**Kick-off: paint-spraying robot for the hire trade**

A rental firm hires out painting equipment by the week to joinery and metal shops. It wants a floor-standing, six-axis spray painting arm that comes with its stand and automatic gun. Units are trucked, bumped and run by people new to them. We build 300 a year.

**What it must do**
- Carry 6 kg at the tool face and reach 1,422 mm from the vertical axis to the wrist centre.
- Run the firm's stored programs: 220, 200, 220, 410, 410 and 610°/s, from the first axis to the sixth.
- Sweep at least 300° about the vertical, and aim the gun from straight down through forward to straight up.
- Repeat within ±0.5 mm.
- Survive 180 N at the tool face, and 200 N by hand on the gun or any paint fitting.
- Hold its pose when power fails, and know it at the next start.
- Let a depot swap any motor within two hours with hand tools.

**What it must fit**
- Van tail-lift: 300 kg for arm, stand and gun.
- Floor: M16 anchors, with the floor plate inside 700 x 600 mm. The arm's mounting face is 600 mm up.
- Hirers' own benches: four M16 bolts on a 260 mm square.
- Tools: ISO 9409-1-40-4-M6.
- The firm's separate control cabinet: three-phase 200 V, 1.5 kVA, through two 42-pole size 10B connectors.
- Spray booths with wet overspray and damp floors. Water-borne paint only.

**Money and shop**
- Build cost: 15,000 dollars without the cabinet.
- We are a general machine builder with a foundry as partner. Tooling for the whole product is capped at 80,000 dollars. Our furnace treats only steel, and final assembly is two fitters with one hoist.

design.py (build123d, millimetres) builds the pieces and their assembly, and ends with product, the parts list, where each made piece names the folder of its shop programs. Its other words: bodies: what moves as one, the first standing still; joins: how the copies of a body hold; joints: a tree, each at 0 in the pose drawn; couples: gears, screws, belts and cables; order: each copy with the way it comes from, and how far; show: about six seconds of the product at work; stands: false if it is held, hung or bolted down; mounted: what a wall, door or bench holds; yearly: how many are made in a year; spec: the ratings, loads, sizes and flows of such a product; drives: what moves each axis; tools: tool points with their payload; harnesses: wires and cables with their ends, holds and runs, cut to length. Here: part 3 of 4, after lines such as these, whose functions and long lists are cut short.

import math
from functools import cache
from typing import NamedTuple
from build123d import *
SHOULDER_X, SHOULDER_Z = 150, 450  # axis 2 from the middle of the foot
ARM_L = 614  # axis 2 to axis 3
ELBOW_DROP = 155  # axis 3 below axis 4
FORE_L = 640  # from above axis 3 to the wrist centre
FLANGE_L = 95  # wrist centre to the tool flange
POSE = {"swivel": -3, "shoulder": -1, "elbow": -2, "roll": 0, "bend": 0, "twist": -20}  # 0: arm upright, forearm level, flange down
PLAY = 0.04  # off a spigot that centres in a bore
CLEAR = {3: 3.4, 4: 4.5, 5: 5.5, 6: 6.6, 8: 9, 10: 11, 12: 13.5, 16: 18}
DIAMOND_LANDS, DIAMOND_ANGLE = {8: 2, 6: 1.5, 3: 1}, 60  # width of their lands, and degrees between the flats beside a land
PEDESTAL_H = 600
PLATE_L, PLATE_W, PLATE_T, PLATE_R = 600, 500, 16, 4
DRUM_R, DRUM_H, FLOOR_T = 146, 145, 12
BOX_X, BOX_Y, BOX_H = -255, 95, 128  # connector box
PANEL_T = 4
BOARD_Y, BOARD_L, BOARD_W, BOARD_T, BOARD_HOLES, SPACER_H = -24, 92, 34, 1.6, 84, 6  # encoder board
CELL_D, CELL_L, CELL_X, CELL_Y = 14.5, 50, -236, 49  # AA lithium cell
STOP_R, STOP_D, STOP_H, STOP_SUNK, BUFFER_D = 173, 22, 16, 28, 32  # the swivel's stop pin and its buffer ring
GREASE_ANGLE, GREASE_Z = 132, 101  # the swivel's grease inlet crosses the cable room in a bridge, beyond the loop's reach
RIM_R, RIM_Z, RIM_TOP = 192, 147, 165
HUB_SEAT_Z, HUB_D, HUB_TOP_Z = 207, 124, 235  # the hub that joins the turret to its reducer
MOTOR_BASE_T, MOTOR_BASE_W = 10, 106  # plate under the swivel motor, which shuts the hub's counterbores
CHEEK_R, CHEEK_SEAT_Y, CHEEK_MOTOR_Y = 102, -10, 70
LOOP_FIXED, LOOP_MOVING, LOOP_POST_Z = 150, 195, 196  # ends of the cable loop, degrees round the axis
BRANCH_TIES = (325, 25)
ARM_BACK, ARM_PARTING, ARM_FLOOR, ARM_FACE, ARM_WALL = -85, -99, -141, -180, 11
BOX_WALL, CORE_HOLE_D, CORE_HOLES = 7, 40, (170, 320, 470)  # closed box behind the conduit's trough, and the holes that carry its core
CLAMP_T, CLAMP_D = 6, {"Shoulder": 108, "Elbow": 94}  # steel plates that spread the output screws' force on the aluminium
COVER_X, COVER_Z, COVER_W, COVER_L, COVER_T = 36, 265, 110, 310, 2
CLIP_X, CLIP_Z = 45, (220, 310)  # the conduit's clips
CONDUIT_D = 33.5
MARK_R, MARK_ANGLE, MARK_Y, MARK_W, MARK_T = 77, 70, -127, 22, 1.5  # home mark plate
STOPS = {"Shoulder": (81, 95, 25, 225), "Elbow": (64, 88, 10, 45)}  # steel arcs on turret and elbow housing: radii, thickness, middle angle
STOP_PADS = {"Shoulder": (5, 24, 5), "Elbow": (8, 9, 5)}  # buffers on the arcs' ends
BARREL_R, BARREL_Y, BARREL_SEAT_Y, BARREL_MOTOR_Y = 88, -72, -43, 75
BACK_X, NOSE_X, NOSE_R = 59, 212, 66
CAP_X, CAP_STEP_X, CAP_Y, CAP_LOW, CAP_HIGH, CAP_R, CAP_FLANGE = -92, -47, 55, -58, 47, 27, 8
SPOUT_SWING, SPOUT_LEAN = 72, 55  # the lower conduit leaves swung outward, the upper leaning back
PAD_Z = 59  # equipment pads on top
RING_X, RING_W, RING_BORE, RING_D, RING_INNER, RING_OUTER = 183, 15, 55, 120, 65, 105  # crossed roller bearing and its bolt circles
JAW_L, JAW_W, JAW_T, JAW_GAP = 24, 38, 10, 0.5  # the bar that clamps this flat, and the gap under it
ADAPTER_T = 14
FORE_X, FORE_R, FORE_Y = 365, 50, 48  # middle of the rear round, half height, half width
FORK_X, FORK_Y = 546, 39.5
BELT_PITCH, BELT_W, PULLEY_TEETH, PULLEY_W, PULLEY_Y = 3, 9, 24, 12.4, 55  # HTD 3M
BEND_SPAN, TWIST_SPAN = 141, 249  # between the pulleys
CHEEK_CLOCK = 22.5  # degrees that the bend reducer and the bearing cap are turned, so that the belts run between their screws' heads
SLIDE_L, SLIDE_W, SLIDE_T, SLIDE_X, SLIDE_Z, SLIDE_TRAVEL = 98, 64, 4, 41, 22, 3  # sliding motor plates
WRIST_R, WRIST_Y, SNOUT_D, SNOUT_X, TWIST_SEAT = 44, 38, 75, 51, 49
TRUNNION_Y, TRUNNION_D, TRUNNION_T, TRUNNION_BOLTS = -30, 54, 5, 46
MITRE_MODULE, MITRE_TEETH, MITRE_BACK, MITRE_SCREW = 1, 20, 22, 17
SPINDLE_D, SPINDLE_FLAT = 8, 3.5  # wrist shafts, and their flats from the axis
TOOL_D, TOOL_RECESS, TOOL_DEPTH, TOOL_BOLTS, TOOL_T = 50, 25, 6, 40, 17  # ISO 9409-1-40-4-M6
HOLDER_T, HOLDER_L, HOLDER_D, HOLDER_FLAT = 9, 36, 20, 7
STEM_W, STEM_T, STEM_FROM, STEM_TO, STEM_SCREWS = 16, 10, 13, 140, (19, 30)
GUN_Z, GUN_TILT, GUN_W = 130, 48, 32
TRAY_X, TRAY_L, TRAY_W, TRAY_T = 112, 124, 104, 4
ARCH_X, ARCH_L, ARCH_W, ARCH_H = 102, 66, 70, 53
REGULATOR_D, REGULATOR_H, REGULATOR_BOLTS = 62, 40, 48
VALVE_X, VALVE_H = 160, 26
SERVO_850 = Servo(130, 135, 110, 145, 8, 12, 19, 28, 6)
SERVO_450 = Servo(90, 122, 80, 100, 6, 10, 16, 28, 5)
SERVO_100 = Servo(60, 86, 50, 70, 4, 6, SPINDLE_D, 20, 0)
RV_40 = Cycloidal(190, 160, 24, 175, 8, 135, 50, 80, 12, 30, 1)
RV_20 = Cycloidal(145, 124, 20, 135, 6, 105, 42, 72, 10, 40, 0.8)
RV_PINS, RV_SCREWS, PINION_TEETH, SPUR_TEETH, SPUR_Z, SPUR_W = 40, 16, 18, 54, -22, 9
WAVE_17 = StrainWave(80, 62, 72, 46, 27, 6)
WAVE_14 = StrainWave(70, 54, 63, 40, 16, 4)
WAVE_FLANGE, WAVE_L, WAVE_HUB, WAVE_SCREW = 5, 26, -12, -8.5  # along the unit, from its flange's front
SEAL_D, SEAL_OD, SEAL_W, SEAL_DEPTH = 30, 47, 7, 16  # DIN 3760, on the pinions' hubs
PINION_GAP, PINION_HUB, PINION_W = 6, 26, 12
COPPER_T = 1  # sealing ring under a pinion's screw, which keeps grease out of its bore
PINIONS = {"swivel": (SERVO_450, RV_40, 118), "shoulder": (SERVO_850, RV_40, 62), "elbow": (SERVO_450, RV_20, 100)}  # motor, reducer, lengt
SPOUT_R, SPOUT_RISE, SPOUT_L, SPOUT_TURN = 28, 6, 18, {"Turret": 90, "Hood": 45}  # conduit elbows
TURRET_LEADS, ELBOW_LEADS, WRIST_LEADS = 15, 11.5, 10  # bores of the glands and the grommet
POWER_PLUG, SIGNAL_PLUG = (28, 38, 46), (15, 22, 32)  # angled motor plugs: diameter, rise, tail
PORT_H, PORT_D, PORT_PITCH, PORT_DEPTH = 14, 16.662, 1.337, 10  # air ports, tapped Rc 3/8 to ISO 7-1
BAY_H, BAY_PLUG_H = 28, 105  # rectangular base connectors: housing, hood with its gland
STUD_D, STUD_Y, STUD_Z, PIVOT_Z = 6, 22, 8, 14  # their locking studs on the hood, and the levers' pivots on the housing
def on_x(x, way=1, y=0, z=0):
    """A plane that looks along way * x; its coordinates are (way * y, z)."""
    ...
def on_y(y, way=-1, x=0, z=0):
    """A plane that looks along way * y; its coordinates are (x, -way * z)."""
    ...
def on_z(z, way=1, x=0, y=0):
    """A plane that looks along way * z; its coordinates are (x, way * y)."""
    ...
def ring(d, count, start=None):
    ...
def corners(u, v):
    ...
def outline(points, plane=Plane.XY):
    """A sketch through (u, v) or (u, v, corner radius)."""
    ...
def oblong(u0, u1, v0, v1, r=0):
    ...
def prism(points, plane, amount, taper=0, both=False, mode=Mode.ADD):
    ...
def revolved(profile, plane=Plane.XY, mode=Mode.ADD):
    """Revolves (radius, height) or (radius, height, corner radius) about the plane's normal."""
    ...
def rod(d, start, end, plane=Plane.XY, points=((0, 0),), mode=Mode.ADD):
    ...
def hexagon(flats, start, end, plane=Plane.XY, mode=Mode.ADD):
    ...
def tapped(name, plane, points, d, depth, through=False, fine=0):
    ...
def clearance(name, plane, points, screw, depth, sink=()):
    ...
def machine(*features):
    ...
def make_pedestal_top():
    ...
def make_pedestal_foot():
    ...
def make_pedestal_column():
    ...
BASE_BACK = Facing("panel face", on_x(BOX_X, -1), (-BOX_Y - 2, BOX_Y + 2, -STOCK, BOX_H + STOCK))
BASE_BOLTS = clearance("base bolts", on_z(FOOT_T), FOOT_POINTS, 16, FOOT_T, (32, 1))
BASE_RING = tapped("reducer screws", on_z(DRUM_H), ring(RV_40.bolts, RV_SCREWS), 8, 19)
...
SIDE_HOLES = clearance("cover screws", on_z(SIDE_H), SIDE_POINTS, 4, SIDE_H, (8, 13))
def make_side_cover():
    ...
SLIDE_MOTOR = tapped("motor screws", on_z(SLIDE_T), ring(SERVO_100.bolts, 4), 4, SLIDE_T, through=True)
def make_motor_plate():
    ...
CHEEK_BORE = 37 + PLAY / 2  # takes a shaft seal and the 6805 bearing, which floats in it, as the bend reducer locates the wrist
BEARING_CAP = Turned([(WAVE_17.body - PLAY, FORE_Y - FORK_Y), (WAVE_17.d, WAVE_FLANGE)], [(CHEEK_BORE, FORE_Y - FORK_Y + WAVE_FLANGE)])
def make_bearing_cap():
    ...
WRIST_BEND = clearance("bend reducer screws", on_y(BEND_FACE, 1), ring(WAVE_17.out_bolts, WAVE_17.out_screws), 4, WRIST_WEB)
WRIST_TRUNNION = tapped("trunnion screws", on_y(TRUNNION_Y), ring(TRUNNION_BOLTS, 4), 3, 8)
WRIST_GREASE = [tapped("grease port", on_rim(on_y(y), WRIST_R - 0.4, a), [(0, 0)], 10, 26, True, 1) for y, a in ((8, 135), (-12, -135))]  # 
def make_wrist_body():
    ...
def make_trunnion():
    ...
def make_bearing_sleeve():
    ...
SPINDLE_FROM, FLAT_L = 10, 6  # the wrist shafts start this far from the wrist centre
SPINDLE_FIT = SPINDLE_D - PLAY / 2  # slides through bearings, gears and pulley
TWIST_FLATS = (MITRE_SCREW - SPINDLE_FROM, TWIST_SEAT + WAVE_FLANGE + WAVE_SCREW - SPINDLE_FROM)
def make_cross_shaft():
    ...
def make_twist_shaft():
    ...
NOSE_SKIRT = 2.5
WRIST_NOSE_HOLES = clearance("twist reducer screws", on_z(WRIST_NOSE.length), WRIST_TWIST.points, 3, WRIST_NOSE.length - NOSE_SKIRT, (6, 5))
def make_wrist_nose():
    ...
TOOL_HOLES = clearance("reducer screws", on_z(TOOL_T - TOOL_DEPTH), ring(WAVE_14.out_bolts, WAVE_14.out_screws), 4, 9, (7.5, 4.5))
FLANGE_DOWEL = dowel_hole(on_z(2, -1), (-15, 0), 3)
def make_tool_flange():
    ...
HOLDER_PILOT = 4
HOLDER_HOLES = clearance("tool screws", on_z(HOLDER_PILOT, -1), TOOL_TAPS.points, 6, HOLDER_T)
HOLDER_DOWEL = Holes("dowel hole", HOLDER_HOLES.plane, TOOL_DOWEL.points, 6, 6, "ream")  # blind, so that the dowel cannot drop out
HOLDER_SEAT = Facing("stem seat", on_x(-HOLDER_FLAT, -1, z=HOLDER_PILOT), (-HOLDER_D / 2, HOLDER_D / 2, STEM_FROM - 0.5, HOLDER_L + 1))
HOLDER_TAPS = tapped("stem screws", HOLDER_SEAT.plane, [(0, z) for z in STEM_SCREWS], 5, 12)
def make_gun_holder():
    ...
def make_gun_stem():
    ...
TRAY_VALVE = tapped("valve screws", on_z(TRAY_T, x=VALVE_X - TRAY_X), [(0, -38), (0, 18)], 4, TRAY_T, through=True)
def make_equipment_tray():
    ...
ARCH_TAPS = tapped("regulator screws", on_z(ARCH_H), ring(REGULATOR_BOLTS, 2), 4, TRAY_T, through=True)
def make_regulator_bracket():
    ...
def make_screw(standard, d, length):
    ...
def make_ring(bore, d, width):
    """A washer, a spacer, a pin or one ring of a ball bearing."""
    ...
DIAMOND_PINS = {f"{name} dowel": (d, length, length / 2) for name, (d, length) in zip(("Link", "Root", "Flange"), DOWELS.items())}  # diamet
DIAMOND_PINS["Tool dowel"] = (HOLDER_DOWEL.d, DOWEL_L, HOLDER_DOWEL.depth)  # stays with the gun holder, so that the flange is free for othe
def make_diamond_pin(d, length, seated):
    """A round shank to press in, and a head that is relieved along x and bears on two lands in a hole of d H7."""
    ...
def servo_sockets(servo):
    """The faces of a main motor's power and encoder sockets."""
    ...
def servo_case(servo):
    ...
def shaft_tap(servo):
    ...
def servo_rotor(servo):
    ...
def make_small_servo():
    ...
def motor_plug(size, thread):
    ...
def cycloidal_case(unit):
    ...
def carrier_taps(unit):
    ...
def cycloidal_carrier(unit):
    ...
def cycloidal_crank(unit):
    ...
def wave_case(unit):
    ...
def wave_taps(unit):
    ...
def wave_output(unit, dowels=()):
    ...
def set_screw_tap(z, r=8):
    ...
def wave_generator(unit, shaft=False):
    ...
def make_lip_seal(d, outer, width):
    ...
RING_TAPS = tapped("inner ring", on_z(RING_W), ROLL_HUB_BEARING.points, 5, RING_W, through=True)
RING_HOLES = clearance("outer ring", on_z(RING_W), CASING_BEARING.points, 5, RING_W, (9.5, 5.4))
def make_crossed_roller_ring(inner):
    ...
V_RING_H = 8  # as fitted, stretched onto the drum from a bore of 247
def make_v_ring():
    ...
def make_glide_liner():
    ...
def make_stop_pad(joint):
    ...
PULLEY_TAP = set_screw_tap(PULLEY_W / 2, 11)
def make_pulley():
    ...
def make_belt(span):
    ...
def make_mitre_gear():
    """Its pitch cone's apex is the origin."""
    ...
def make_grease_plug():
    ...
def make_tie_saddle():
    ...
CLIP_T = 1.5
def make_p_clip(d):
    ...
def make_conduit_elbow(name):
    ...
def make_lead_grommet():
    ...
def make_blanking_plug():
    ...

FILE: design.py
def make_core_cap():
    with BuildPart() as cap:
        r = CORE_HOLE_D / 2
        revolved([(0, 0), (r - 2, 0), (r - 2, -BOX_WALL), (r - 0.3, -BOX_WALL), (r + 0.3, 1 - BOX_WALL), (r + 0.3, 0), (r + 3, 0), (r + 3, 1.5, 1), (0, 1.5)])
    return cap.part


def make_gland(thread, bore):
    with BuildPart() as gland:
        hexagon(thread + 4, 0, 12)
        revolved([(0, -8), (thread / 2, -8), (thread / 2, 0), (thread / 2 + 1.5, 0), (thread / 2 + 1.5, 19, 3), (0, 19)])
        rod(bore, -8, 19, mode=Mode.SUBTRACT)
    return gland.part


def make_base_socket():
    with BuildPart() as socket:
        prism(oblong(-21.5, 21.5, -46.5, 46.5, 5), Plane.XY, 4)
        prism(oblong(-20, 20, -35, 35, 4), Plane.XY, BAY_H)
        prism(oblong(-17, 17, -32, 32, 2), Plane.XY, -10)
        rod(STUD_D, -25, 25, on_x(0, z=PIVOT_Z), [(-STUD_Y, 0), (STUD_Y, 0)])
        rod(CLEAR[4], 0, 4, points=corners(*BAY_SCREWS), mode=Mode.SUBTRACT)
    return socket.part


def make_base_plug():
    with BuildPart() as plug:
        loft([outline(oblong(-21.5, 21.5, -36.5, top, 5), on_z(z)) for z, top in ((0, 36.5), (22, 36.5), (58, 12))], ruled=True)
        rod(STUD_D, -25, 25, on_x(0, z=STUD_Z), [(-STUD_Y, 0), (STUD_Y, 0)])
        gland = on_z(0, y=-13)
        revolved([(0, 58), (16, 58), (16, BAY_PLUG_H, 4), (0, BAY_PLUG_H)], gland)
        for z in (59, 82):
            hexagon(36, z, z + 12, gland)
    return plug.part


def make_socket_lever():
    with BuildPart() as lever:
        prism([(STUD_Y - 5, PIVOT_Z - 7, 2), (STUD_Y + 8, PIVOT_Z - 7, 5), (48, BAY_H), (48, BAY_H + 16), (STUD_Y - 5, BAY_H + 16, 2)], on_x(0), 24, both=True)
        prism(oblong(-22, 22, 0, 45, 2), Plane.XY, 2 * BAY_H, mode=Mode.SUBTRACT)
        with BuildSketch(on_x(0)):
            with Locations((0, PIVOT_Z), (0, BAY_H + STUD_Z)):
                SlotCenterToCenter(2 * STUD_Y, STUD_D)
        extrude(amount=25, both=True, mode=Mode.SUBTRACT)
    return lever.part


def make_user_socket():
    with BuildPart() as socket:
        revolved([(0, -12), (11, -12), (11, 0), (14, 0), (14, 4), (12, 4), (12, 8), (14, 8), (14, 24, 4), (0, 24)])
    return socket.part


def make_air_port():
    with BuildPart() as port:
        hexagon(21, 0, PORT_H)
        rod(14, -8, 0)
        rod(11, -16, -8)
        rod(PORT_D, PORT_H - PORT_DEPTH, PORT_H, mode=Mode.SUBTRACT)
        rod(4, -16, PORT_H, mode=Mode.SUBTRACT)
    return port.part


LOCK_T = 0.8  # a toothed washer, tightened


def make_earth_lock_washer():
    with BuildPart() as washer:
        with BuildSketch():
            Circle(4)
            Circle(2.15, mode=Mode.SUBTRACT)
            with PolarLocations(4, 8):
                Rectangle(1.8, 0.9, mode=Mode.SUBTRACT)
        extrude(amount=LOCK_T)
    return washer.part


def make_port_plug():
    with BuildPart() as plug:
        rod(PORT_D, -8, 0)
        hexagon(8, -5, 0, mode=Mode.SUBTRACT)
    return plug.part


GUN_TAP = tapped("mounting", on_x(-GUN_W / 2, -1), [(0, 0)], 6, 12)
GUN_PORTS = [on_z(-24, -1, x, 24) for x in (-12, 0, 12)]  # paint, atomising air, trigger air


def make_spray_gun():
    with BuildPart() as gun:
        half = GUN_W / 2
        prism(oblong(-half, half, -half, half, 4), on_z(-16), 36)
        revolved([(0, -58), (7, -58, 1), (7, -48), (4, -48), (4, -42), (14, -42, 2), (14, -16), (12, -16), (12, 25), (17, 25, 1), (17, 39, 2), (11, 39), (10, 43), (2, 43), (1.2, 46), (0.5, 46), (0.5, 40), (0, 40)])
        for side in (-1, 1):
            prism([(6 * side, 38), (14 * side, 38), (13 * side, 53), (10 * side, 53)], on_x(0), 4, both=True)  # horns of the air cap
            revolved([(0, 0), (4, 0), (4, 10), (6.5, 10), (6.5, 20, 1), (0, 20)], on_y(1 - half, -1, 8 * side, 8))  # fan and atomising air knobs
        prism(oblong(-18, 18, half - 4, 30, 2), on_z(-6), 14)
        for port in GUN_PORTS:
            rod(10.5, -19, 0, port)
        machine(GUN_TAP)
    return gun.part


REGULATOR_BODY = 20
REGULATOR_IN, REGULATOR_OUT, REGULATOR_PILOT = on_y(9, 1, z=-27), on_y(9, 1, z=-13), on_x(20, z=REGULATOR_H + 4)


def make_regulator_body():
    with BuildPart() as body:
        rod(REGULATOR_D, 0, REGULATOR_BODY)
        rod(14, -34, 0)
        for port in (REGULATOR_IN, REGULATOR_OUT):
            rod(11, -9, 0, port)
        rod(CLEAR[4], 0, REGULATOR_BODY, points=ARCH_TAPS.points, mode=Mode.SUBTRACT)
    return body.part


def make_regulator_bonnet():
    with BuildPart() as bonnet:
        revolved([(0, REGULATOR_BODY), (REGULATOR_D / 2, REGULATOR_BODY), (REGULATOR_D / 2, REGULATOR_H, 2), (5, REGULATOR_H), (5, REGULATOR_H + 8, 2), (0, REGULATOR_H + 8)])
        rod(7, -20, 0, REGULATOR_PILOT)
        machine(clearance("screws", on_z(REGULATOR_H), ARCH_TAPS.points, 4, REGULATOR_H, (8, 4)))
    return bonnet.part


VALVE_IN, VALVE_ON, VALVE_OUT = (on_x(26, y=y, z=16) for y in (7, -10, -27))  # supply, atomising air straight on, switched air
VALVE_LEAD = on_x(16, y=-10, z=38)


def make_trigger_valve():
    with BuildPart() as valve:
        prism(oblong(-9, 9, -44, 24, 1), Plane.XY, VALVE_H)
        prism(oblong(-11, 11, -30, -4, 3), on_z(VALVE_H), 22)  # coil
        for port, d in ((VALVE_IN, 11), (VALVE_ON, 11), (VALVE_OUT, 11), (VALVE_LEAD, 7)):
            rod(d, -port.origin.X, 0, port)
        rod(CLEAR[4], 0, VALVE_H, points=TRAY_VALVE.points, mode=Mode.SUBTRACT)
    return valve.part


def make_encoder_board():
    with BuildPart() as board:
        with BuildSketch():
            Rectangle(BOARD_W, BOARD_L)
            with Locations(*BASE_BOARD.points):
                Circle(1.6, mode=Mode.SUBTRACT)
        extrude(amount=BOARD_T)
    return board.part


# ================================================================ where everything sits
FLIP = Rot(180, 0, 0)


def up(z):
    return Pos(0, 0, z)


def spin(angle):
    return Rot(0, 0, angle)


FRAME = {"base": up(PEDESTAL_H)}  # of each body; those of shafts have their axis along z
FRAME["turret"] = FRAME["base"] * spin(POSE["swivel"])
FRAME["lower arm"] = FRAME["turret"] * Pos(SHOULDER_X, 0, SHOULDER_Z) * Rot(0, POSE["shoulder"], 0)
FRAME["housing"] = FRAME["lower arm"] * up(ARM_L) * Rot(0, -POSE["elbow"], 0) * up(ELBOW_DROP)
FRAME["forearm"] = FRAME["housing"] * Rot(POSE["roll"], 0, 0)
FRAME["wrist"] = FRAME["forearm"] * Pos(FORE_L, 0, 0) * Rot(0, 90 - POSE["bend"], 0)
FRAME["flange"] = FRAME["wrist"] * on_x(FLANGE_L).location * spin(POSE["twist"])
CARRIERS = {"swivel": ("turret", up(DRUM_H)), "shoulder": ("lower arm", on_y(CHEEK_SEAT_Y).location * spin(90)), "elbow": ("lower arm", on_y(BARREL_SEAT_Y, z=ARM_L).location * spin(90))}
ROTOR_FROM_CARRIER = {"swivel": up(HUB_TOP_Z + MOTOR_BASE_T - DRUM_H) * FLIP, "shoulder": up(CHEEK_SEAT_Y - CHEEK_MOTOR_Y), "elbow": up(BARREL_SEAT_Y - BARREL_MOTOR_Y)}
for axis, (link, seat) in CARRIERS.items():
    FRAME[f"{axis} rotor"] = FRAME[link] * seat * ROTOR_FROM_CARRIER[axis]
    for number, side in ((1, 1), (2, -1)):
        FRAME[f"{axis} crank {number}"] = FRAME[link] * seat * Pos(side * crank_r(PINIONS[axis][1]), 0, 0)
ROLL_MOTOR = on_x(BACK_X - WAVE_FLANGE - ADAPTER_T).location
BEND_MOTOR, TWIST_MOTOR = FORE_SLIDES[1].plane.location, FORE_SLIDES[-1].plane.location
ROLL_UNIT, BEND_UNIT, TWIST_UNIT = on_x(BACK_X).location, on_y(FORE_Y, -1, FORE_L).location, on_x(TWIST_SEAT + WAVE_FLANGE).location
FRAME["roll rotor"] = FRAME["housing"] * ROLL_MOTOR
FRAME["bend rotor"], FRAME["twist rotor"] = FRAME["forearm"] * BEND_MOTOR, FRAME["forearm"] * TWIST_MOTOR
FRAME["bend input"] = FRAME["forearm"] * FORE_BORES[1].plane.location
FRAME["cross shaft"] = FRAME["wrist"] * on_y(0).location
FRAME["twist input"] = FRAME["wrist"] * on_x(0).location * spin(180 / MITRE_TEETH)


def on(body, *places):
    return [(body, FRAME[body] * (place.location if isinstance(place, Plane) else place)) for place in places or [Pos()]]


def into(body, holes, lift=0, within=Pos()):
    """One copy at each of the holes of a piece that sits at within."""
    return on(body, *[within * place for place in holes.places(lift)])


def through(body, holes, within=Pos()):
    """One screw at the far end of each of the holes."""
    return on(body, *[within * place * FLIP for place in holes.places(-holes.depth)])


def sunk(body, holes, within=Pos()):
    return into(body, holes, -holes.sink[1], within)


def diamond_pins(name, body, holes, within=Pos()):
    """Each is pressed in with its relief toward the joint's axis, so that the register centres the link and the pin only clocks it."""
    seated = DIAMOND_PINS[name][2]
    return on(body, *[within * hole.plane.location * Pos(u, v, -seated) * spin(math.degrees(math.atan2(v, u))) for hole in holes for u, v in hole.points])


def stop_pads(joint):
    body, stop = STOP_AT[joint]
    return on(body, *[stop * seat for seat in pad_seats(joint)])


def pinion_end(axis, lift=0):
    return on(f"{axis} rotor", up(PINION_GAP + PINIONS[axis][2] + lift))


def set_screw(body, z):
    return on(body, on_x(SPINDLE_FLAT + 4, z=z))


PANEL, LID, HUB = BASE_BACK.plane.location, BASE_LID.plane.location, up(HUB_Z)
BAYS = [PANEL * Pos(u, v, PANEL_T) for u, v in BAY_POINTS]
BOARD = BASE_BOARD.plane.location * up(SPACER_H + BOARD_T) * Rot(0, 180, 0)
CELL_CLIP = Pos(CELL_X, CELL_Y, BOX_H)
MAIN_MOTORS = {"swivel": ("turret", up(HUB_TOP_Z + MOTOR_BASE_T) * FLIP), "shoulder": ("turret", CHEEK_BACK.location * FLIP), "elbow": ("housing", BARREL_BACK.location * FLIP * spin(180))}
MOTOR_PLUGS = {axis: [seat * socket.location for socket in servo_sockets(PINIONS[axis][0])] for axis, (_, seat) in MAIN_MOTORS.items()}
LOW_SPOUT, TOP_SPOUT = TURRET_INLET.places()[0] * spin(-SPOUT_SWING), HOOD_ELBOW.places()[0] * spin(-90 - SPOUT_LEAN)
SADDLES = [("base", BASE_SADDLE.places()[0] * spin(LOOP_FIXED)), ("turret", TURRET_LOOP.places()[0] * spin(-LOOP_MOVING)), *[("turret", place * spin(-a)) for place, a in zip(TURRET_SADDLES.places(), BRANCH_TIES)],
           ("housing", CASING_SADDLE.places()[0]), ("turret", TURRET_POST.places()[0] * spin(-25))]
HOSE_SADDLE = ARM_COVER.places(COVER_T)[0] * spin(20)  # under a screw of the arm cover
CONDUIT_CLIPS = [on_y(ARM_FLOOR, -1, CLIP_X, z).location * spin(180) for z in CLIP_Z]
ROLL_SHAFT_AT, ROLL_HUB_AT, RING_AT = on_x(ROLL_SHAFT_X).location, on_x(ROLL_HUB_X).location, on_x(RING_X).location
SIDES = [FORE_SIDES[side].plane.location for side in (1, -1)]
TRUNNION_AT, TOOL_AT, HOLDER_AT = on_y(-MITRE_BACK).location, up(-TOOL_T), up(-HOLDER_PILOT)
GUN = Pos(GUN_W / 2 - HOLDER_FLAT, 0, GUN_Z) * Rot(GUN_TILT, 0, 0)
TRAY, ARCH, VALVE = Pos(TRAY_X, 0, PAD_Z), Pos(ARCH_X, 0, PAD_Z + TRAY_T), Pos(VALVE_X, 0, PAD_Z + TRAY_T)
REGULATOR = ARCH * up(ARCH_H)
PULLEY_Z, BELT_Z = PULLEY_Y - FORE_Y, PULLEY_Y - FORE_Y + PULLEY_W / 2
SEAL_AT = up(SEAL_W - SEAL_DEPTH) * FLIP
STOP_AT = {"Shoulder": ("turret", CHEEK_SEAT.location * up(RV_40.flange) * spin(STOPS["Shoulder"][3])), "Elbow": ("housing", CASING_STOP.plane.location)}
FREE_RING = TURRET_RING._replace(points=ring(RV_40.bolts, RV_SCREWS, STOPS["Shoulder"][3] + 180 / RV_SCREWS)[2:-2])  # the shoulder reducer's screws beside the stop
GREASE_PORTS = [("base", [BASE_GREASE]), ("turret", [TURRET_VENT, *TURRET_GREASE]), ("housing", CASING_GREASE), ("lower arm", ARM_GREASE), ("wrist", WRIST_GREASE)]

PLACES = {
    "Pedestal foot": on("base", up(-PEDESTAL_H)),
    "Pedestal column": on("base", up(PLATE_T - PEDESTAL_H)),
    "Pedestal top": on("base", up(-PLATE_T)),
    "Base": on("base"),
    "Connector panel": on("base", PANEL),
    "Battery cover": on("base", LID),
    "Encoder board": on("base", BOARD),
    "Stop pin": into("base", BASE_STOP, -STOP_SUNK),
    "Turret": on("turret"),
    "Swivel hub": on("turret", HUB),
    "Swivel pinion": on("swivel rotor", up(PINION_GAP)),
    "Shoulder pinion": on("shoulder rotor", up(PINION_GAP)),
    "Elbow pinion": on("elbow rotor", up(PINION_GAP)),
    "Lower arm": on("lower arm"),
    "Arm cover": on("lower arm", ARM_COVER.plane),
    "Home mark": on("lower arm", ARM_MARK.plane) + on("base", BASE_MARK.plane),
    "Elbow housing": on("housing"),
    "Rear cap": on("housing"),
    "Cable hood": on("housing"),
    "Roll adapter": on("housing", ROLL_MOTOR),
    "Roll shaft": on("forearm", ROLL_SHAFT_AT),
    "Roll hub": on("forearm", ROLL_HUB_AT),
    "Forearm": on("forearm"),
    "Side cover": on("forearm", *SIDES),
    "Motor plate": on("forearm", BEND_MOTOR, TWIST_MOTOR),
    "Bearing cap": on("forearm", on_y(BEARING_CAP.outside[0][1] - FORE_Y, -1, FORE_L).location * spin(CHEEK_CLOCK)),
    "Wrist body": on("wrist"),
    "Trunnion": on("wrist", TRUNNION_AT),
    "Bearing sleeve": on("wrist", on_x(MITRE_BACK).location * spin(180 / MITRE_TEETH)),
    "Cross shaft": on("cross shaft", up(SPINDLE_FROM)),
    "Twist shaft": on("twist input", up(SPINDLE_FROM)),
    "Wrist nose": on("wrist", TWIST_UNIT * up(-NOSE_SKIRT)),
    "Tool flange": on("flange", TOOL_AT),
    "Gun holder": on("flange", HOLDER_AT),
    "Gun stem": on("flange", HOLDER_AT * HOLDER_SEAT.plane.location),
    "Equipment tray": on("housing", TRAY),
    "Regulator bracket": on("housing", ARCH),
    "Motor base": on("turret", up(HUB_TOP_Z - RECESS)),
    "Shoulder clamp plate": on("lower arm", ARM_LOW_BOLTS.plane),
    "Elbow clamp plate": on("lower arm", ARM_TOP_BOLTS.plane),
    "Shoulder stop": on(*STOP_AT["Shoulder"]),
    "Elbow stop": on(*STOP_AT["Elbow"]),
    "Roll clamp": on("forearm", ROLL_SHAFT_AT * SHAFT_SEAT.location),
    "Motor 450 W": on(*MAIN_MOTORS["swivel"]) + on(*MAIN_MOTORS["elbow"]),
    "Rotor 450 W": on("swivel rotor") + on("elbow rotor"),
    "Motor 850 W": on(*MAIN_MOTORS["shoulder"]),
    "Rotor 850 W": on("shoulder rotor"),
    "Motor 100 W": on("housing", ROLL_MOTOR) + on("forearm", BEND_MOTOR, TWIST_MOTOR),
    "Rotor 100 W": on("roll rotor") + on("bend rotor") + on("twist rotor"),
    "Reducer 40 case": on("base", up(DRUM_H)) + on("turret", CHEEK_SEAT),
    "Reducer 40 carrier": on(*CARRIERS["swivel"]) + on(*CARRIERS["shoulder"]),
    "Reducer 40 spur gear": on("swivel crank 1") + on("swivel crank 2") + on("shoulder crank 1") + on("shoulder crank 2"),
    "Reducer 20 case": on("housing", CASING_REDUCER.plane),
    "Reducer 20 carrier": on(*CARRIERS["elbow"]),
    "Reducer 20 spur gear": on("elbow crank 1") + on("elbow crank 2"),
    "Roll reducer case": on("housing", ROLL_UNIT),
    "Roll flexspline": on("forearm", ROLL_UNIT),
    "Roll wave generator": on("roll rotor", up(ADAPTER_T + WAVE_FLANGE)),
    "Bend reducer case": on("forearm", BEND_UNIT * spin(CHEEK_CLOCK)),
    "Bend flexspline": on("wrist", on_y(FORE_Y)),
    "Bend wave generator": on("bend input", FLIP),
    "Twist reducer case": on("wrist", TWIST_UNIT),
    "Twist flexspline": on("flange", up(TWIST_SEAT + WAVE_FLANGE - FLANGE_L)),
    "Twist wave generator": on("twist input", up(TWIST_SEAT + WAVE_FLANGE)),
    "Pinion seal": on("turret", up(HUB_TOP_Z) * SEAL_AT, CHEEK_BACK.location * SEAL_AT) + on("housing", BARREL_BACK.location * SEAL_AT),
    "Sealing ring": [place for axis in PINIONS for place in pinion_end(axis)],
    "Nose seal": on("housing", on_x(NOSE_X - 1, -1)),
    "Cheek seal": on("forearm", on_y(-FORK_Y - 4.3, 1, FORE_L)),
    "Spindle seal": on("wrist", TRUNNION_AT * up(10) * FLIP, on_x(MITRE_BACK + 10, -1)),
    "Swivel V-ring": on("base", up(RIM_Z - V_RING_H)),
    "Stop buffer": into("base", BASE_STOP),
    "Glide liner": on("base", spin(GREASE_ANGLE - 238)),
    "Shoulder stop pad": stop_pads("Shoulder"),
    "Elbow stop pad": stop_pads("Elbow"),
    "Core cap": on("lower arm", *ARM_CORE_HOLES),
    "Link dowel": diamond_pins("Link dowel", "turret", HUB_DOWELS, HUB) + diamond_pins("Link dowel", "lower arm", ARM_DOWELS),
    "Root dowel": diamond_pins("Root dowel", "forearm", [ROLL_HUB_DOWEL], ROLL_HUB_AT),
    "Flange dowel": diamond_pins("Flange dowel", "flange", [FLANGE_DOWEL], TOOL_AT),
    "Roll bearing outer ring": on("housing", RING_AT),
    "Roll bearing inner ring": on("forearm", RING_AT),
    "Cheek bearing outer ring": on("forearm", on_y(-44, -1, FORE_L)),
    "Cheek bearing inner ring": on("wrist", on_y(-44)),
    "Shaft bearing outer ring": on("wrist", TRUNNION_AT, TRUNNION_AT * up(25), on_x(MITRE_BACK), on_x(MITRE_BACK + 12)),

    "Shaft bearing inner ring": on("cross shaft", up(MITRE_BACK), up(MITRE_BACK + 25)) + on("twist input", up(MITRE_BACK), up(MITRE_BACK + 12)),
    "Mitre gear": on("cross shaft") + on("twist input"),
    "Pulley": on("bend rotor", up(PULLEY_Z)) + on("bend input", up(PULLEY_Z)) + on("twist rotor", up(PULLEY_Z)) + on("cross shaft", up(PULLEY_Y)),
    "Bend belt": on("forearm", BEND_MOTOR * up(BELT_Z)),
    "Twist belt": on("forearm", TWIST_MOTOR * up(BELT_Z)),
    "Grease plug": [place for body, ports in GREASE_PORTS for port in ports for place in into(body, port)],
    "Base washer": sunk("base", BASE_BOLTS),
    "Earth lock washer": into("base", BASE_EARTH),
    "Tool dowel": diamond_pins("Tool dowel", "flange", [HOLDER_DOWEL], HOLDER_AT),
    "Board spacer": into("base", BASE_BOARD),
    "Backup battery": on("base", CELL_CLIP * on_y(CELL_L / 2, z=CELL_D / 2 + CLIP_T).location),
    "Battery clip": on("base", CELL_CLIP),
    "Tie saddle": [place for saddle in SADDLES for place in on(*saddle)] + on("lower arm", HOSE_SADDLE),
    "Conduit clip": on("lower arm", *CONDUIT_CLIPS),
    "Turret conduit elbow": on("turret", LOW_SPOUT),
    "Hood conduit elbow": on("housing", TOP_SPOUT),
    "Blanking plug": into("housing", CASING_FIXTURE) + through("housing", CASING_FIXTURE),
    "Turret gland": into("turret", TURRET_OUTLET),
    "Elbow gland": into("housing", CASING_GLAND),
    "Lead grommet": through("forearm", ROLL_HUB_LEADS, ROLL_HUB_AT),
    "Base socket": on("base", *BAYS),
    "Base plug": on("base", *[bay * up(BAY_H) for bay in BAYS]),
    "Socket lever": on("base", *[bay * spin(turn) for bay in BAYS for turn in (0, 180)]),
    "Power plug": [place for axis, plugs in MOTOR_PLUGS.items() for place in on(MAIN_MOTORS[axis][0], plugs[0])],
    "Encoder plug": [place for axis, plugs in MOTOR_PLUGS.items() for place in on(MAIN_MOTORS[axis][0], plugs[1])],
    "User socket": into("base", PANEL_SOCKET, 0, PANEL) + into("housing", HOOD_USER),
    "Air port": into("base", PANEL_AIR, 0, PANEL) + into("housing", HOOD_PORTS),
    "Port plug": into("base", PANEL_AIR, PORT_H, PANEL) + into("housing", HOOD_PORTS, PORT_H),
    "Spray gun": on("flange", GUN),
    "Regulator body": on("housing", REGULATOR),
    "Regulator bonnet": on("housing", REGULATOR),
    "Trigger valve": on("housing", VALVE),
}

CAP, BUTTON, GRUB = "ISO4762", "ISO7380", "ISO4026"
SCREWS = {  # standard, thread, length, places
    "Base bolt": (CAP, 16, 40, into("base", BASE_BOLTS, 2)),
    "Shoulder stop screw": (CAP, 8, 65, into("turret", STOP_HOLES["Shoulder"], 0, STOP_AT["Shoulder"][1])),
    "Elbow stop screw": (CAP, 6, 20, sunk("housing", STOP_HOLES["Elbow"], STOP_AT["Elbow"][1])),
    "Grease way screw": (GRUB, 8, 8, into("turret", HUB_WAY_PLUG, 0, HUB)),
    "Roll clamp screw": (CAP, 5, 20, into("forearm", ROLL_HUB_JAW, JAW_GAP + JAW_T, ROLL_HUB_AT)),
    "Saddle screw": (CAP, 4, 8, [place for body, saddle in SADDLES for place in on(body, saddle * up(2))]),
    "Swivel case screw": (CAP, 8, 40, into("base", BASE_RING, RV_40.flange)),
    "Hub screw": (CAP, 8, 30, through("turret", HUB_FLANGE, HUB)),
    "Swivel output screw": (CAP, 12, 40, sunk("turret", HUB_CARRIER, HUB)),
    "Swivel motor screw": (CAP, 6, 30, into("turret", HUB_MOTOR, MOTOR_BASE_T + SERVO_450.flange, HUB)),
    "Swivel pinion screw": (CAP, 6, 110, pinion_end("swivel", COPPER_T)),
    "Shoulder case screw": (CAP, 8, 40, into("turret", FREE_RING, RV_40.flange)),
    "Shoulder output screw": (CAP, 12, 60, into("lower arm", ARM_LOW_BOLTS, CLAMP_T)),
    "Shoulder motor screw": (CAP, 8, 25, into("turret", TURRET_MOTOR, SERVO_850.flange)),
    "Shoulder pinion screw": (CAP, 6, 55, pinion_end("shoulder", COPPER_T)),
    "Elbow case screw": (CAP, 6, 35, into("housing", CASING_REDUCER, RV_20.flange)),
    "Elbow output screw": (CAP, 10, 40, into("lower arm", ARM_TOP_BOLTS, CLAMP_T)),
    "Elbow motor screw": (CAP, 6, 20, into("housing", CASING_MOTOR, SERVO_450.flange)),
    "Elbow pinion screw": (CAP, 6, 90, pinion_end("elbow", COPPER_T)),
    "Roll bearing screw": (CAP, 5, 20, sunk("housing", RING_HOLES, RING_AT)),
    "Roll hub screw": (CAP, 5, 30, sunk("forearm", ROLL_HUB_BEARING, ROLL_HUB_AT)),
    "Roll shaft screw": (CAP, 4, 12, through("forearm", ROLL_SHAFT_HOLES, ROLL_SHAFT_AT)),
    "Roll motor screw": (CAP, 4, 16, into("housing", ADAPTER_MOTOR, SERVO_100.flange, ROLL_MOTOR)),
    "Roll drive screw": (CAP, 3, 25, into("housing", ADAPTER_HOLES, 0, ROLL_MOTOR)),
    "Root screw": (CAP, 6, 20, through("forearm", FORE_BOLTS)),
    "Bend case screw": (CAP, 3, 12, into("forearm", FORE_RINGS[1], WAVE_FLANGE)),
    "Bend output screw": (CAP, 4, 12, through("wrist", WRIST_BEND)),
    "Bearing cap screw": (CAP, 3, 12, into("forearm", FORE_RINGS[-1], WAVE_FLANGE)),
    "Trunnion screw": (CAP, 3, 12, into("wrist", WRIST_TRUNNION, TRUNNION_T)),
    "Wrist motor screw": (CAP, 4, 10, on("forearm", *[seat * Pos(u, v, -SERVO_100.flange) * FLIP for seat in (BEND_MOTOR, TWIST_MOTOR) for u, v in SLIDE_MOTOR.points])),
    "Motor plate screw": (CAP, 4, 12, into("forearm", FORE_SLIDES[1], SLIDE_T) + into("forearm", FORE_SLIDES[-1], SLIDE_T)),
    "Twist case screw": (CAP, 3, 30, sunk("wrist", WRIST_NOSE_HOLES, TWIST_UNIT * up(-NOSE_SKIRT))),
    "Flange screw": (CAP, 4, 10, sunk("flange", TOOL_HOLES, TOOL_AT)),
    "Set screw": (GRUB, 3, 4, set_screw("roll rotor", ADAPTER_T + WAVE_FLANGE + WAVE_SCREW) + set_screw("cross shaft", MITRE_SCREW) + set_screw("twist input", MITRE_SCREW)
                  + set_screw("twist input", SPINDLE_FROM + TWIST_FLATS[1]) + set_screw("bend rotor", BELT_Z) + set_screw("bend input", BELT_Z) + set_screw("twist rotor", BELT_Z) + set_screw("cross shaft", FORE_Y + BELT_Z)),
    "Side cover screw": (CAP, 4, 20, [place for side in SIDES for place in sunk("forearm", SIDE_HOLES, side)]),
    "Cap screw": (CAP, 4, 16, into("housing", CASING_CAP, CAP_FLANGE)),
    "Hood screw": (CAP, 4, 45, sunk("housing", HOOD_HOLES)),
    "Arm cover screw": (BUTTON, 4, 10, on("lower arm", HOSE_SADDLE * up(2)) + into("lower arm", ARM_COVER, COVER_T)[1:]),
    "Home mark screw": (BUTTON, 3, 8, into("lower arm", ARM_MARK, MARK_T) + into("base", BASE_MARK, MARK_T)),
    "Clip screw": (CAP, 5, 10, into("lower arm", ARM_CLIPS, CLIP_T) + into("base", BASE_CELL, CLIP_T)),
    "Board screw": (CAP, 3, 12, into("base", BASE_BOARD, SPACER_H + BOARD_T)),
    "Battery cover screw": (CAP, 5, 60, sunk("base", LID_HOLES, LID)),
    "Earth screw": (CAP, 4, 6, into("base", BASE_EARTH, LOCK_T)),
    "Socket screw": (CAP, 4, 8, into("base", PANEL_BAYS, 4, PANEL)),
    "Panel screw": (CAP, 5, 12, into("base", BASE_PANEL, PANEL_T)),
    "Tool screw": (CAP, 6, 16, through("flange", HOLDER_HOLES, HOLDER_AT)),
    "Stem screw": (CAP, 5, 20, into("flange", HOLDER_TAPS, STEM_T, HOLDER_AT)),
    "Gun screw": (CAP, 6, 20, into("flange", GUN_TAP, STEM_T, GUN)),
    "Tray screw": (BUTTON, 6, 12, into("housing", CASING_TRAY, TRAY_T)),
    "Regulator screw": (CAP, 4, 40, into("housing", ARCH_TAPS, REGULATOR_H - 4, ARCH)),
    "Valve screw": (CAP, 4, 30, into("housing", TRAY_VALVE, VALVE_H, TRAY)),
}
PLACES |= {name: screw[3] for name, screw in SCREWS.items()}


def copies(name, piece):
    return [place * piece for _, place in PLACES[name]]


def screws(name):
    return copies(name, make_screw(*SCREWS[name][:3]))


if __name__ == "__main__":
    assembly = Compound(children=[
        *copies("Pedestal foot", make_pedestal_foot()),  # Pedestal foot
        *copies("Pedestal column", make_pedestal_column()),  # Pedestal column
        *copies("Pedestal top", make_pedestal_top()),  # Pedestal top
        *copies("Base", make_base()),  # Base
        *copies("Connector panel", make_connector_panel()),  # Connector panel
        *copies("Battery cover", make_battery_cover()),  # Battery cover
        *copies("Encoder board", make_encoder_board()),  # Encoder board
        *copies("Stop pin", make_stop_pin()),  # Stop pin
        *copies("Turret", make_turret()),  # Turret
        *copies("Swivel hub", make_swivel_hub()),  # Swivel hub
        *copies("Swivel pinion", make_swivel_pinion()),  # Swivel pinion
        *copies("Shoulder pinion", make_shoulder_pinion()),  # Shoulder pinion
        *copies("Elbow pinion", make_elbow_pinion()),  # Elbow pinion
        *copies("Lower arm", make_lower_arm()),  # Lower arm
        *copies("Arm cover", make_arm_cover()),  # Arm cover
        *copies("Home mark", make_home_mark()),  # Home mark
        *copies("Elbow housing", make_elbow_housing()),  # Elbow housing
        *copies("Rear cap", make_rear_cap()),  # Rear cap
        *copies("Cable hood", make_cable_hood()),  # Cable hood
        *copies("Roll adapter", make_roll_adapter()),  # Roll adapter
        *copies("Roll shaft", make_roll_shaft()),  # Roll shaft
        *copies("Roll hub", make_roll_hub()),  # Roll hub
        *copies("Forearm", make_forearm()),  # Forearm
        *copies("Side cover", make_side_cover()),  # Side cover
        *copies("Motor plate", make_motor_plate()),  # Motor plate
        *copies("Bearing cap", make_bearing_cap()),  # Bearing cap
        *copies("Wrist body", make_wrist_body()),  # Wrist body
        *copies("Trunnion", make_trunnion()),  # Trunnion
        *copies("Bearing sleeve", make_bearing_sleeve()),  # Bearing sleeve
        *copies("Cross shaft", make_cross_shaft()),  # Cross shaft
        *copies("Twist shaft", make_twist_shaft()),  # Twist shaft
        *copies("Wrist nose", make_wrist_nose()),  # Wrist nose
        *copies("Tool flange", make_tool_flange()),  # Tool flange
        *copies("Gun holder", make_gun_holder()),  # Gun holder
        *copies("Gun stem", make_gun_stem()),  # Gun stem
        *copies("Equipment tray", make_equipment_tray()),  # Equipment tray
        *copies("Regulator bracket", make_regulator_bracket()),  # Regulator bracket
        *copies("Motor base", make_motor_base()),  # Motor base
        *copies("Shoulder clamp plate", make_shoulder_clamp_plate()),  # Shoulder clamp plate
        *copies("Elbow clamp plate", make_elbow_clamp_plate()),  # Elbow clamp plate
        *copies("Shoulder stop", make_shoulder_stop()),  # Shoulder stop
        *copies("Elbow stop", make_elbow_stop()),  # Elbow stop
        *copies("Roll clamp", make_roll_clamp()),  # Roll clamp
        *copies("Motor 450 W", servo_case(SERVO_450)),  # Motor 450 W
        *copies("Rotor 450 W", servo_rotor(SERVO_450)),  # Rotor 450 W
        *copies("Motor 850 W", servo_case(SERVO_850)),  # Motor 850 W
        *copies("Rotor 850 W", servo_rotor(SERVO_850)),  # Rotor 850 W
        *copies("Motor 100 W", make_small_servo()),  # Motor 100 W
        *copies("Rotor 100 W", servo_rotor(SERVO_100)),  # Rotor 100 W
        *copies("Reducer 40 case", cycloidal_case(RV_40)),  # Reducer 40 case
        *copies("Reducer 40 carrier", cycloidal_carrier(RV_40)),  # Reducer 40 carrier
        *copies("Reducer 40 spur gear", cycloidal_crank(RV_40)),  # Reducer 40 spur gear
        *copies("Reducer 20 case", cycloidal_case(RV_20)),  # Reducer 20 case
        *copies("Reducer 20 carrier", cycloidal_carrier(RV_20)),  # Reducer 20 carrier
        *copies("Reducer 20 spur gear", cycloidal_crank(RV_20)),  # Reducer 20 spur gear
        *copies("Roll reducer case", wave_case(WAVE_17)),  # Roll reducer case
        *copies("Roll flexspline", wave_output(WAVE_17)),  # Roll flexspline
        *copies("Roll wave generator", wave_generator(WAVE_17)),  # Roll wave generator
        *copies("Bend reducer case", wave_case(WAVE_17)),  # Bend reducer case
        *copies("Bend flexspline", wave_output(WAVE_17)),  # Bend flexspline
        *copies("Bend wave generator", wave_generator(WAVE_17, shaft=True)),  # Bend wave generator
        *copies("Twist reducer case", wave_case(WAVE_14)),  # Twist reducer case
        *copies("Twist flexspline", wave_output(WAVE_14, FLANGE_DOWEL.points)),  # Twist flexspline
        *copies("Twist wave generator", wave_generator(WAVE_14)),  # Twist wave generator
        *copies("Pinion seal", make_lip_seal(SEAL_D, SEAL_OD, SEAL_W)),  # Pinion seal
        *copies("Sealing ring", make_ring(6.2, 10, COPPER_T)),  # Sealing ring
        *copies("Nose seal", make_lip_seal(100, RING_D, 12)),  # Nose seal
        *copies("Cheek seal", make_lip_seal(28, CHEEK_BORE, 4)),  # Cheek seal
        *copies("Spindle seal", make_lip_seal(SPINDLE_FIT, 14, 4)),  # Spindle seal
        *copies("Swivel V-ring", make_v_ring()),  # Swivel V-ring
        *copies("Stop buffer", make_ring(STOP_D, BUFFER_D, STOP_H)),  # Stop buffer
        *copies("Glide liner", make_glide_liner()),  # Glide liner
        *copies("Shoulder stop pad", make_stop_pad("Shoulder")),  # Shoulder stop pad
        *copies("Elbow stop pad", make_stop_pad("Elbow")),  # Elbow stop pad
        *copies("Core cap", make_core_cap()),  # Core cap
        *copies("Link dowel", make_diamond_pin(*DIAMOND_PINS["Link dowel"])),  # Link dowel
        *copies("Root dowel", make_diamond_pin(*DIAMOND_PINS["Root dowel"])),  # Root dowel
        *copies("Flange dowel", make_diamond_pin(*DIAMOND_PINS["Flange dowel"])),  # Flange dowel
        *copies("Roll bearing outer ring", make_crossed_roller_ring(inner=False)),  # Roll bearing outer ring
        *copies("Roll bearing inner ring", make_crossed_roller_ring(inner=True)),  # Roll bearing inner ring
        *copies("Cheek bearing outer ring", make_ring(29.4, 37, 7)),  # Cheek bearing outer ring
        *copies("Cheek bearing inner ring", make_ring(25, 28.8, 7)),  # Cheek bearing inner ring
        *copies("Shaft bearing outer ring", make_ring(11, 16, 5)),  # Shaft bearing outer ring
        *copies("Shaft bearing inner ring", make_ring(8, 10.6, 5)),  # Shaft bearing inner ring
        *copies("Mitre gear", make_mitre_gear()),  # Mitre gear
        *copies("Pulley", make_pulley()),  # Pulley
        *copies("Bend belt", make_belt(BEND_SPAN)),  # Bend belt
        *copies("Twist belt", make_belt(TWIST_SPAN)),  # Twist belt
        *copies("Grease plug", make_grease_plug()),  # Grease plug
        *copies("Base washer", make_ring(17, 30, 3)),  # Base washer
        *copies("Earth lock washer", make_earth_lock_washer()),  # Earth lock washer
        *copies("Tool dowel", make_diamond_pin(*DIAMOND_PINS["Tool dowel"])),  # Tool dowel
        *copies("Board spacer", make_ring(3.2, 6, SPACER_H)),  # Board spacer
        *copies("Backup battery", make_ring(0, CELL_D, CELL_L)),  # Backup battery
        *copies("Battery clip", make_p_clip(CELL_D)),  # Battery clip
        *copies("Tie saddle", make_tie_saddle()),  # Tie saddle
        *copies("Conduit clip", make_p_clip(CONDUIT_D)),  # Conduit clip
        *copies("Turret conduit elbow", make_conduit_elbow("Turret")),  # Turret conduit elbow
        *copies("Hood conduit elbow", make_conduit_elbow("Hood")),  # Hood conduit elbow
        *copies("Blanking plug", make_blanking_plug()),  # Blanking plug
        *copies("Turret gland", make_gland(25, TURRET_LEADS)),  # Turret gland
        *copies("Elbow gland", make_gland(20, ELBOW_LEADS)),  # Elbow gland
        *copies("Lead grommet", make_lead_grommet()),  # Lead grommet
        *copies("Base socket", make_base_socket()),  # Base socket
        *copies("Base plug", make_base_plug()),  # Base plug
        *copies("Socket lever", make_socket_lever()),  # Socket lever
        *copies("Power plug", motor_plug(POWER_PLUG, 23)),  # Power plug
        *copies("Encoder plug", motor_plug(SIGNAL_PLUG, 12)),  # Encoder plug
        *copies("User socket", make_user_socket()),  # User socket
        *copies("Air port", make_air_port()),  # Air port
        *copies("Port plug", make_port_plug()),  # Port plug
        *copies("Spray gun", make_spray_gun()),  # Spray gun
        *copies("Regulator body", make_regulator_body()),  # Regulator body
        *copies("Regulator bonnet", make_regulator_bonnet()),  # Regulator bonnet
        *copies("Trigger valve", make_trigger_valve()),  # Trigger valve
        *screws("Base bolt"),  # Base bolt
        *screws("Shoulder stop screw"),  # Shoulder stop screw
        *screws("Elbow stop screw"),  # Elbow stop screw
        *screws("Grease way screw"),  # Grease way screw
        *screws("Roll clamp screw"),  # Roll clamp screw
        *screws("Saddle screw"),  # Saddle screw
        *screws("Swivel case screw"),  # Swivel case screw
        *screws("Hub screw"),  # Hub screw
        *screws("Swivel output screw"),  # Swivel output screw
        *screws("Swivel motor screw"),  # Swivel motor screw
        *screws("Swivel pinion screw"),  # Swivel pinion screw
        *screws("Shoulder case screw"),  # Shoulder case screw
        *screws("Shoulder output screw"),  # Shoulder output screw
        *screws("Shoulder motor screw"),  # Shoulder motor screw
        *screws("Shoulder pinion screw"),  # Shoulder pinion screw
        *screws("Elbow case screw"),  # Elbow case screw
        *screws("Elbow output screw"),  # Elbow output screw
        *screws("Elbow motor screw"),  # Elbow motor screw
        *screws("Elbow pinion screw"),  # Elbow pinion screw
        *screws("Roll bearing screw"),  # Roll bearing screw
        *screws("Roll hub screw"),  # Roll hub screw
        *screws("Roll shaft screw"),  # Roll shaft screw
        *screws("Roll motor screw"),  # Roll motor screw
        *screws("Roll drive screw"),  # Roll drive screw
        *screws("Root screw"),  # Root screw
        *screws("Bend case screw"),  # Bend case screw
        *screws("Bend output screw"),  # Bend output screw
        *screws("Bearing cap screw"),  # Bearing cap screw
        *screws("Trunnion screw"),  # Trunnion screw
        *screws("Wrist motor screw"),  # Wrist motor screw
        *screws("Motor plate screw"),  # Motor plate screw
        *screws("Twist case screw"),  # Twist case screw
        *screws("Flange screw"),  # Flange screw
        *screws("Set screw"),  # Set screw
        *screws("Side cover screw"),  # Side cover screw
        *screws("Cap screw"),  # Cap screw
        *screws("Hood screw"),  # Hood screw
        *screws("Arm cover screw"),  # Arm cover screw
        *screws("Home mark screw"),  # Home mark screw
        *screws("Clip screw"),  # Clip screw
        *screws("Board screw"),  # Board screw
        *screws("Battery cover screw"),  # Battery cover screw
        *screws("Earth screw"),  # Earth screw
        *screws("Socket screw"),  # Socket screw
        *screws("Panel screw"),  # Panel screw
        *screws("Tool screw"),  # Tool screw
        *screws("Stem screw"),  # Stem screw
        *screws("Gun screw"),  # Gun screw
        *screws("Tray screw"),  # Tray screw
        *screws("Regulator screw"),  # Regulator screw
        *screws("Valve screw"),  # Valve screw
    ])

# ================================================================ pieces
BLUE, GREY, BLACK = "#1c22a8 paint", "#4d5552 paint", "#17181a paint"
A356, BAR_ALLOY, MILD, C45, STAINLESS = "aluminium A356", "aluminium 6061-T6", "mild steel S235", "steel C45", "stainless steel 304"

# Turret, lower arm, elbow housing, forearm and wrist body are ordered from the foundry heat-treated to T6.
MADE = {
    "Pedestal foot": (MILD, GREY), "Pedestal column": (MILD, GREY), "Pedestal top": (MILD, GREY),
    "Base": ("cast iron", BLUE), "Connector panel": (MILD, "zinc steel"), "Battery cover": (A356, BLUE), "Encoder board": ("FR4", "green plastic"), "Stop pin": ("alloy steel 42CrMo4", "blackened steel"),
    "Turret": (A356, BLUE), "Swivel hub": (C45, "blackened steel"),
    **{f"{axis.title()} pinion": ("case-hardening steel 16MnCr5", "ground steel") for axis in PINIONS},
    "Lower arm": (A356, BLUE), "Arm cover": ("steel DC01", BLUE), "Home mark": (STAINLESS, "stainless steel"),
    "Elbow housing": (A356, BLUE), "Rear cap": (A356, BLUE), "Cable hood": (A356, BLUE),
    "Roll adapter": (BAR_ALLOY, "aluminium"), "Roll shaft": (C45, "blackened steel"), "Roll hub": (C45, BLUE),
    "Forearm": (A356, BLUE), "Side cover": (A356, BLUE), "Motor plate": (MILD, "zinc steel"), "Bearing cap": (BAR_ALLOY, "aluminium"),
    "Wrist body": (A356, BLUE), "Trunnion": (C45, "blackened steel"), "Bearing sleeve": (BAR_ALLOY, "aluminium"), "Cross shaft": (C45, "bright steel"), "Twist shaft": (C45, "bright steel"),
    "Wrist nose": (BAR_ALLOY, BLUE), "Tool flange": (C45, "blackened steel"),
    **{name: (STAINLESS, "stainless steel") for name in ("Gun holder", "Gun stem", "Equipment tray", "Regulator bracket")},
    "Motor base": (BAR_ALLOY, "aluminium"), "Shoulder clamp plate": (C45, BLUE), "Elbow clamp plate": (C45, BLUE),
    "Shoulder stop": (C45, BLUE), "Elbow stop": (C45, BLUE), "Roll clamp": (C45, "blackened steel"),
}


def bought(name, material, finish, grams, threads=()):
    return {"bought": name, "material": material, "finish": finish, "grams": grams} | ({"threads": list(threads)} if threads else {})


def nipple(d, pitch, length, plane=Plane.XY):
    return [{"male": True, "d": d, "pitch": pitch, "from": list(plane.origin), "to": list(plane.offset(length).origin)}]


def socket_threads(servo):
    power, signal = servo_sockets(servo)
    return nipple(23, 1, 9, power) + nipple(12, 1, 9, signal)


MOTOR = "AC servo motor 200 V {} W, {} N m, {} rpm at most, with 24 V holding brake and absolute encoder"
M850, M450, M100 = MOTOR.format(850, 5.39, 4500), MOTOR.format(450, 2.86, 4500), MOTOR.format(100, 0.32, 6000)
R40, R20 = (f"cycloidal reducer, size {size}, 121 to 1, {torque} N m, with angular-contact main bearings" for size, torque in ((40, 412), (20, 167)))
WAVE = "strain wave reducer, sealed flat unit {}, {} to 1, {} N m, with crossed roller output bearing, {}"
W_ROLL, W_BEND, W_TWIST = WAVE.format(17, 80, 22, "bore 8"), WAVE.format(17, 80, 22, "input shaft 8"), WAVE.format(14, 50, 7, "bore 8")
CROSSED = "bolted crossed roller bearing 55 x 120 x 15, static 29.5 kN"
CONNECTOR = "heavy-duty connector set, size 10B, 42 poles, 250 V 10 A: bulkhead housing with two levers, and hood"
PAINT_REGULATOR = "air-piloted paint pressure regulator, 0 to 4 bar"
BOUGHT = {
    "Motor 450 W": bought(M450, "aluminium", BLACK, 3400, socket_threads(SERVO_450)),
    "Rotor 450 W": bought(M450, "steel", "bright steel", 1100, shaft_tap(SERVO_450).threads()),
    "Motor 850 W": bought(M850, "aluminium", BLACK, 5300, socket_threads(SERVO_850)),
    "Rotor 850 W": bought(M850, "steel", "bright steel", 2200, shaft_tap(SERVO_850).threads()),
    "Motor 100 W": bought(M100, "aluminium", BLACK, 680),
    "Rotor 100 W": bought(M100, "steel", "bright steel", 220),
    "Reducer 40 case": bought(R40, "alloy steel", BLUE, 3700),
    "Reducer 40 carrier": bought(R40, "alloy steel", "grey steel", 5140, carrier_taps(RV_40).threads()),
    "Reducer 40 spur gear": bought(R40, "alloy steel", "ground steel", 230),
    "Reducer 20 case": bought(R20, "alloy steel", BLUE, 1800),
    "Reducer 20 carrier": bought(R20, "alloy steel", "grey steel", 2600, carrier_taps(RV_20).threads()),
    "Reducer 20 spur gear": bought(R20, "alloy steel", "ground steel", 150),
    "Roll reducer case": bought(W_ROLL, "alloy steel", "grey steel", 370),
    "Roll flexspline": bought(W_ROLL, "alloy steel", "bright steel", 180, wave_taps(WAVE_17).threads()),
    "Roll wave generator": bought(W_ROLL, "bearing steel", "bright steel", 90, set_screw_tap(WAVE_SCREW).threads()),
    "Bend reducer case": bought(W_BEND, "alloy steel", "grey steel", 370),
    "Bend flexspline": bought(W_BEND, "alloy steel", "bright steel", 180, wave_taps(WAVE_17).threads()),
    "Bend wave generator": bought(W_BEND, "bearing steel", "bright steel", 100),
    "Twist reducer case": bought(W_TWIST, "alloy steel", "grey steel", 290),
    "Twist flexspline": bought(W_TWIST, "alloy steel", "bright steel", 130, wave_taps(WAVE_14).threads()),
    "Twist wave generator": bought(W_TWIST, "bearing steel", "bright steel", 70, set_screw_tap(WAVE_SCREW).threads()),
    "Pinion seal": bought("rotary shaft seal 30 x 47 x 7, type A, fkm", "rubber", "black rubber", 16),
    "Sealing ring": bought("sealing washer DIN7603 A 6 x 10 x 1", "copper", "copper", 0.4),
    "Nose seal": bought("rotary shaft seal 100 x 120 x 12, type A, fkm", "rubber", "black rubber", 85),
    "Cheek seal": bought("rotary shaft seal 28 x 37 x 4, fkm", "rubber", "black rubber", 4),
    "Spindle seal": bought("rotary shaft seal 8 x 14 x 4, fkm", "rubber", "black rubber", 1),
    "Swivel V-ring": bought("V-ring seal VL-275, nbr", "rubber", "black rubber", 40),
    "Stop buffer": bought("buffer ring 22 x 32 x 16, nbr 90 Shore A", "rubber", "black rubber", 9),
    "Glide liner": bought("self-adhesive UHMW-PE glide tape 0.5 x 125, 550 long", "HDPE", "white plastic", 32) | {"flexible": True},
    **{f"{joint} stop pad": bought("buffer pad {} x {} x {}, nbr 90 Shore A".format(*size), "rubber", "black rubber", grams) for (joint, size), grams in zip(STOP_PADS.items(), (0.7, 0.5))},
    "Core cap": bought("push-in blanking plug for a 40 mm hole", "rubber", "black rubber", 4),
    **{name: bought(f"hardened diamond locating pin {d} p6 x {length}, head {d - PLAY:g}, lands {DIAMOND_LANDS[d]}", "steel", "ground steel", grams)
       for (name, (d, length, _)), grams in zip(DIAMOND_PINS.items(), (5.1, 2.1, 0.4, 1.9))},
    "Roll bearing outer ring": bought(CROSSED, "bearing steel", "ground steel", 631),
    "Roll bearing inner ring": bought(CROSSED, "bearing steel", "ground steel", 369, RING_TAPS.threads()),
    "Cheek bearing outer ring": {"bought": "BEARING 6805"},
    "Cheek bearing inner ring": {"bought": "BEARING 6805"},
    "Shaft bearing outer ring": {"bought": "BEARING 688"},
    "Shaft bearing inner ring": {"bought": "BEARING 688"},
    "Mitre gear": bought("hardened mitre bevel gear, module 1, 20 teeth, bore 8", "alloy steel", "ground steel", 16, set_screw_tap(MITRE_SCREW).threads()),
    "Pulley": bought("timing pulley HTD 3M without hub, 24 teeth, 9 mm belt, bore 8", "aluminium 6061", "aluminium", 11, PULLEY_TAP.threads()),
    **{f"{name} belt": bought(f"timing belt round-tooth 3 mm, 9 wide, endless, {2 * span + PULLEY_TEETH * BELT_PITCH} long", "rubber", "black rubber", round(span / 20)) | {"flexible": True} for name, span in (("Bend", BEND_SPAN), ("Twist", TWIST_SPAN))},
    "Grease plug": bought("taper screw plug DIN906 M10x1, steel, hexagon socket 5", MILD, "blackened steel", 4, nipple(10, 1, -8)),
    "Base washer": {"bought": "ISO7089 M16"},
    "Earth lock washer": bought("toothed lock washer DIN6797 A 4.3", "spring steel", "zinc steel", 0.2),
    "Board spacer": bought("spacer sleeve 3.2 x 6 x 6, brass", "brass", "brass", 1),
    "Backup battery": bought("lithium battery ER14505 3.6 V with lead", "steel", "#5a3a8c plastic", 19),
    "Battery clip": bought("rubber-lined P-clip 14 x 12", "steel", "zinc steel", 8),
    "Tie saddle": bought("screw-mounted cable tie saddle, 28 x 12", "PA6", "black plastic", 2),
    "Conduit clip": bought("rubber-lined P-clip 33 x 12", "steel", "zinc steel", 18),
    **{f"{name} conduit elbow": bought(f"swivel conduit elbow M32, {SPOUT_TURN[name]} degrees, with cable clamp, {colour}", "aluminium", finish, 110, nipple(32, 1.5, -8))
       for name, colour, finish in (("Turret", "blue", BLUE), ("Hood", "grey", "#303438 paint"))},
    "Blanking plug": bought("push-in blanking plug for a 7 mm hole", "rubber", BLUE, 0.3),
    "Turret gland": bought("cable gland M25 with a seal for four cables", "PA6", "black plastic", 16, nipple(25, 1.5, -8)),
    "Elbow gland": bought("cable gland M20 with a seal for two cables", "PA6", "black plastic", 10, nipple(20, 1.5, -8)),
    "Lead grommet": bought("split cable grommet 10 x 14", "rubber", "black rubber", 2),
    "Base socket": bought(CONNECTOR, "aluminium", "#9a9c98 paint", 160),
    "Base plug": bought(CONNECTOR, "aluminium", "#b4b5ae paint", 300),
    "Socket lever": bought(CONNECTOR, "steel", "zinc steel", 30),
    "Power plug": bought("angled M23 power plug, 6 poles (5 + PE)", "zinc", BLACK, 120, tapped("coupling nut", on_z(0, -1), [(0, 0)], 23, 9, fine=1).threads()),
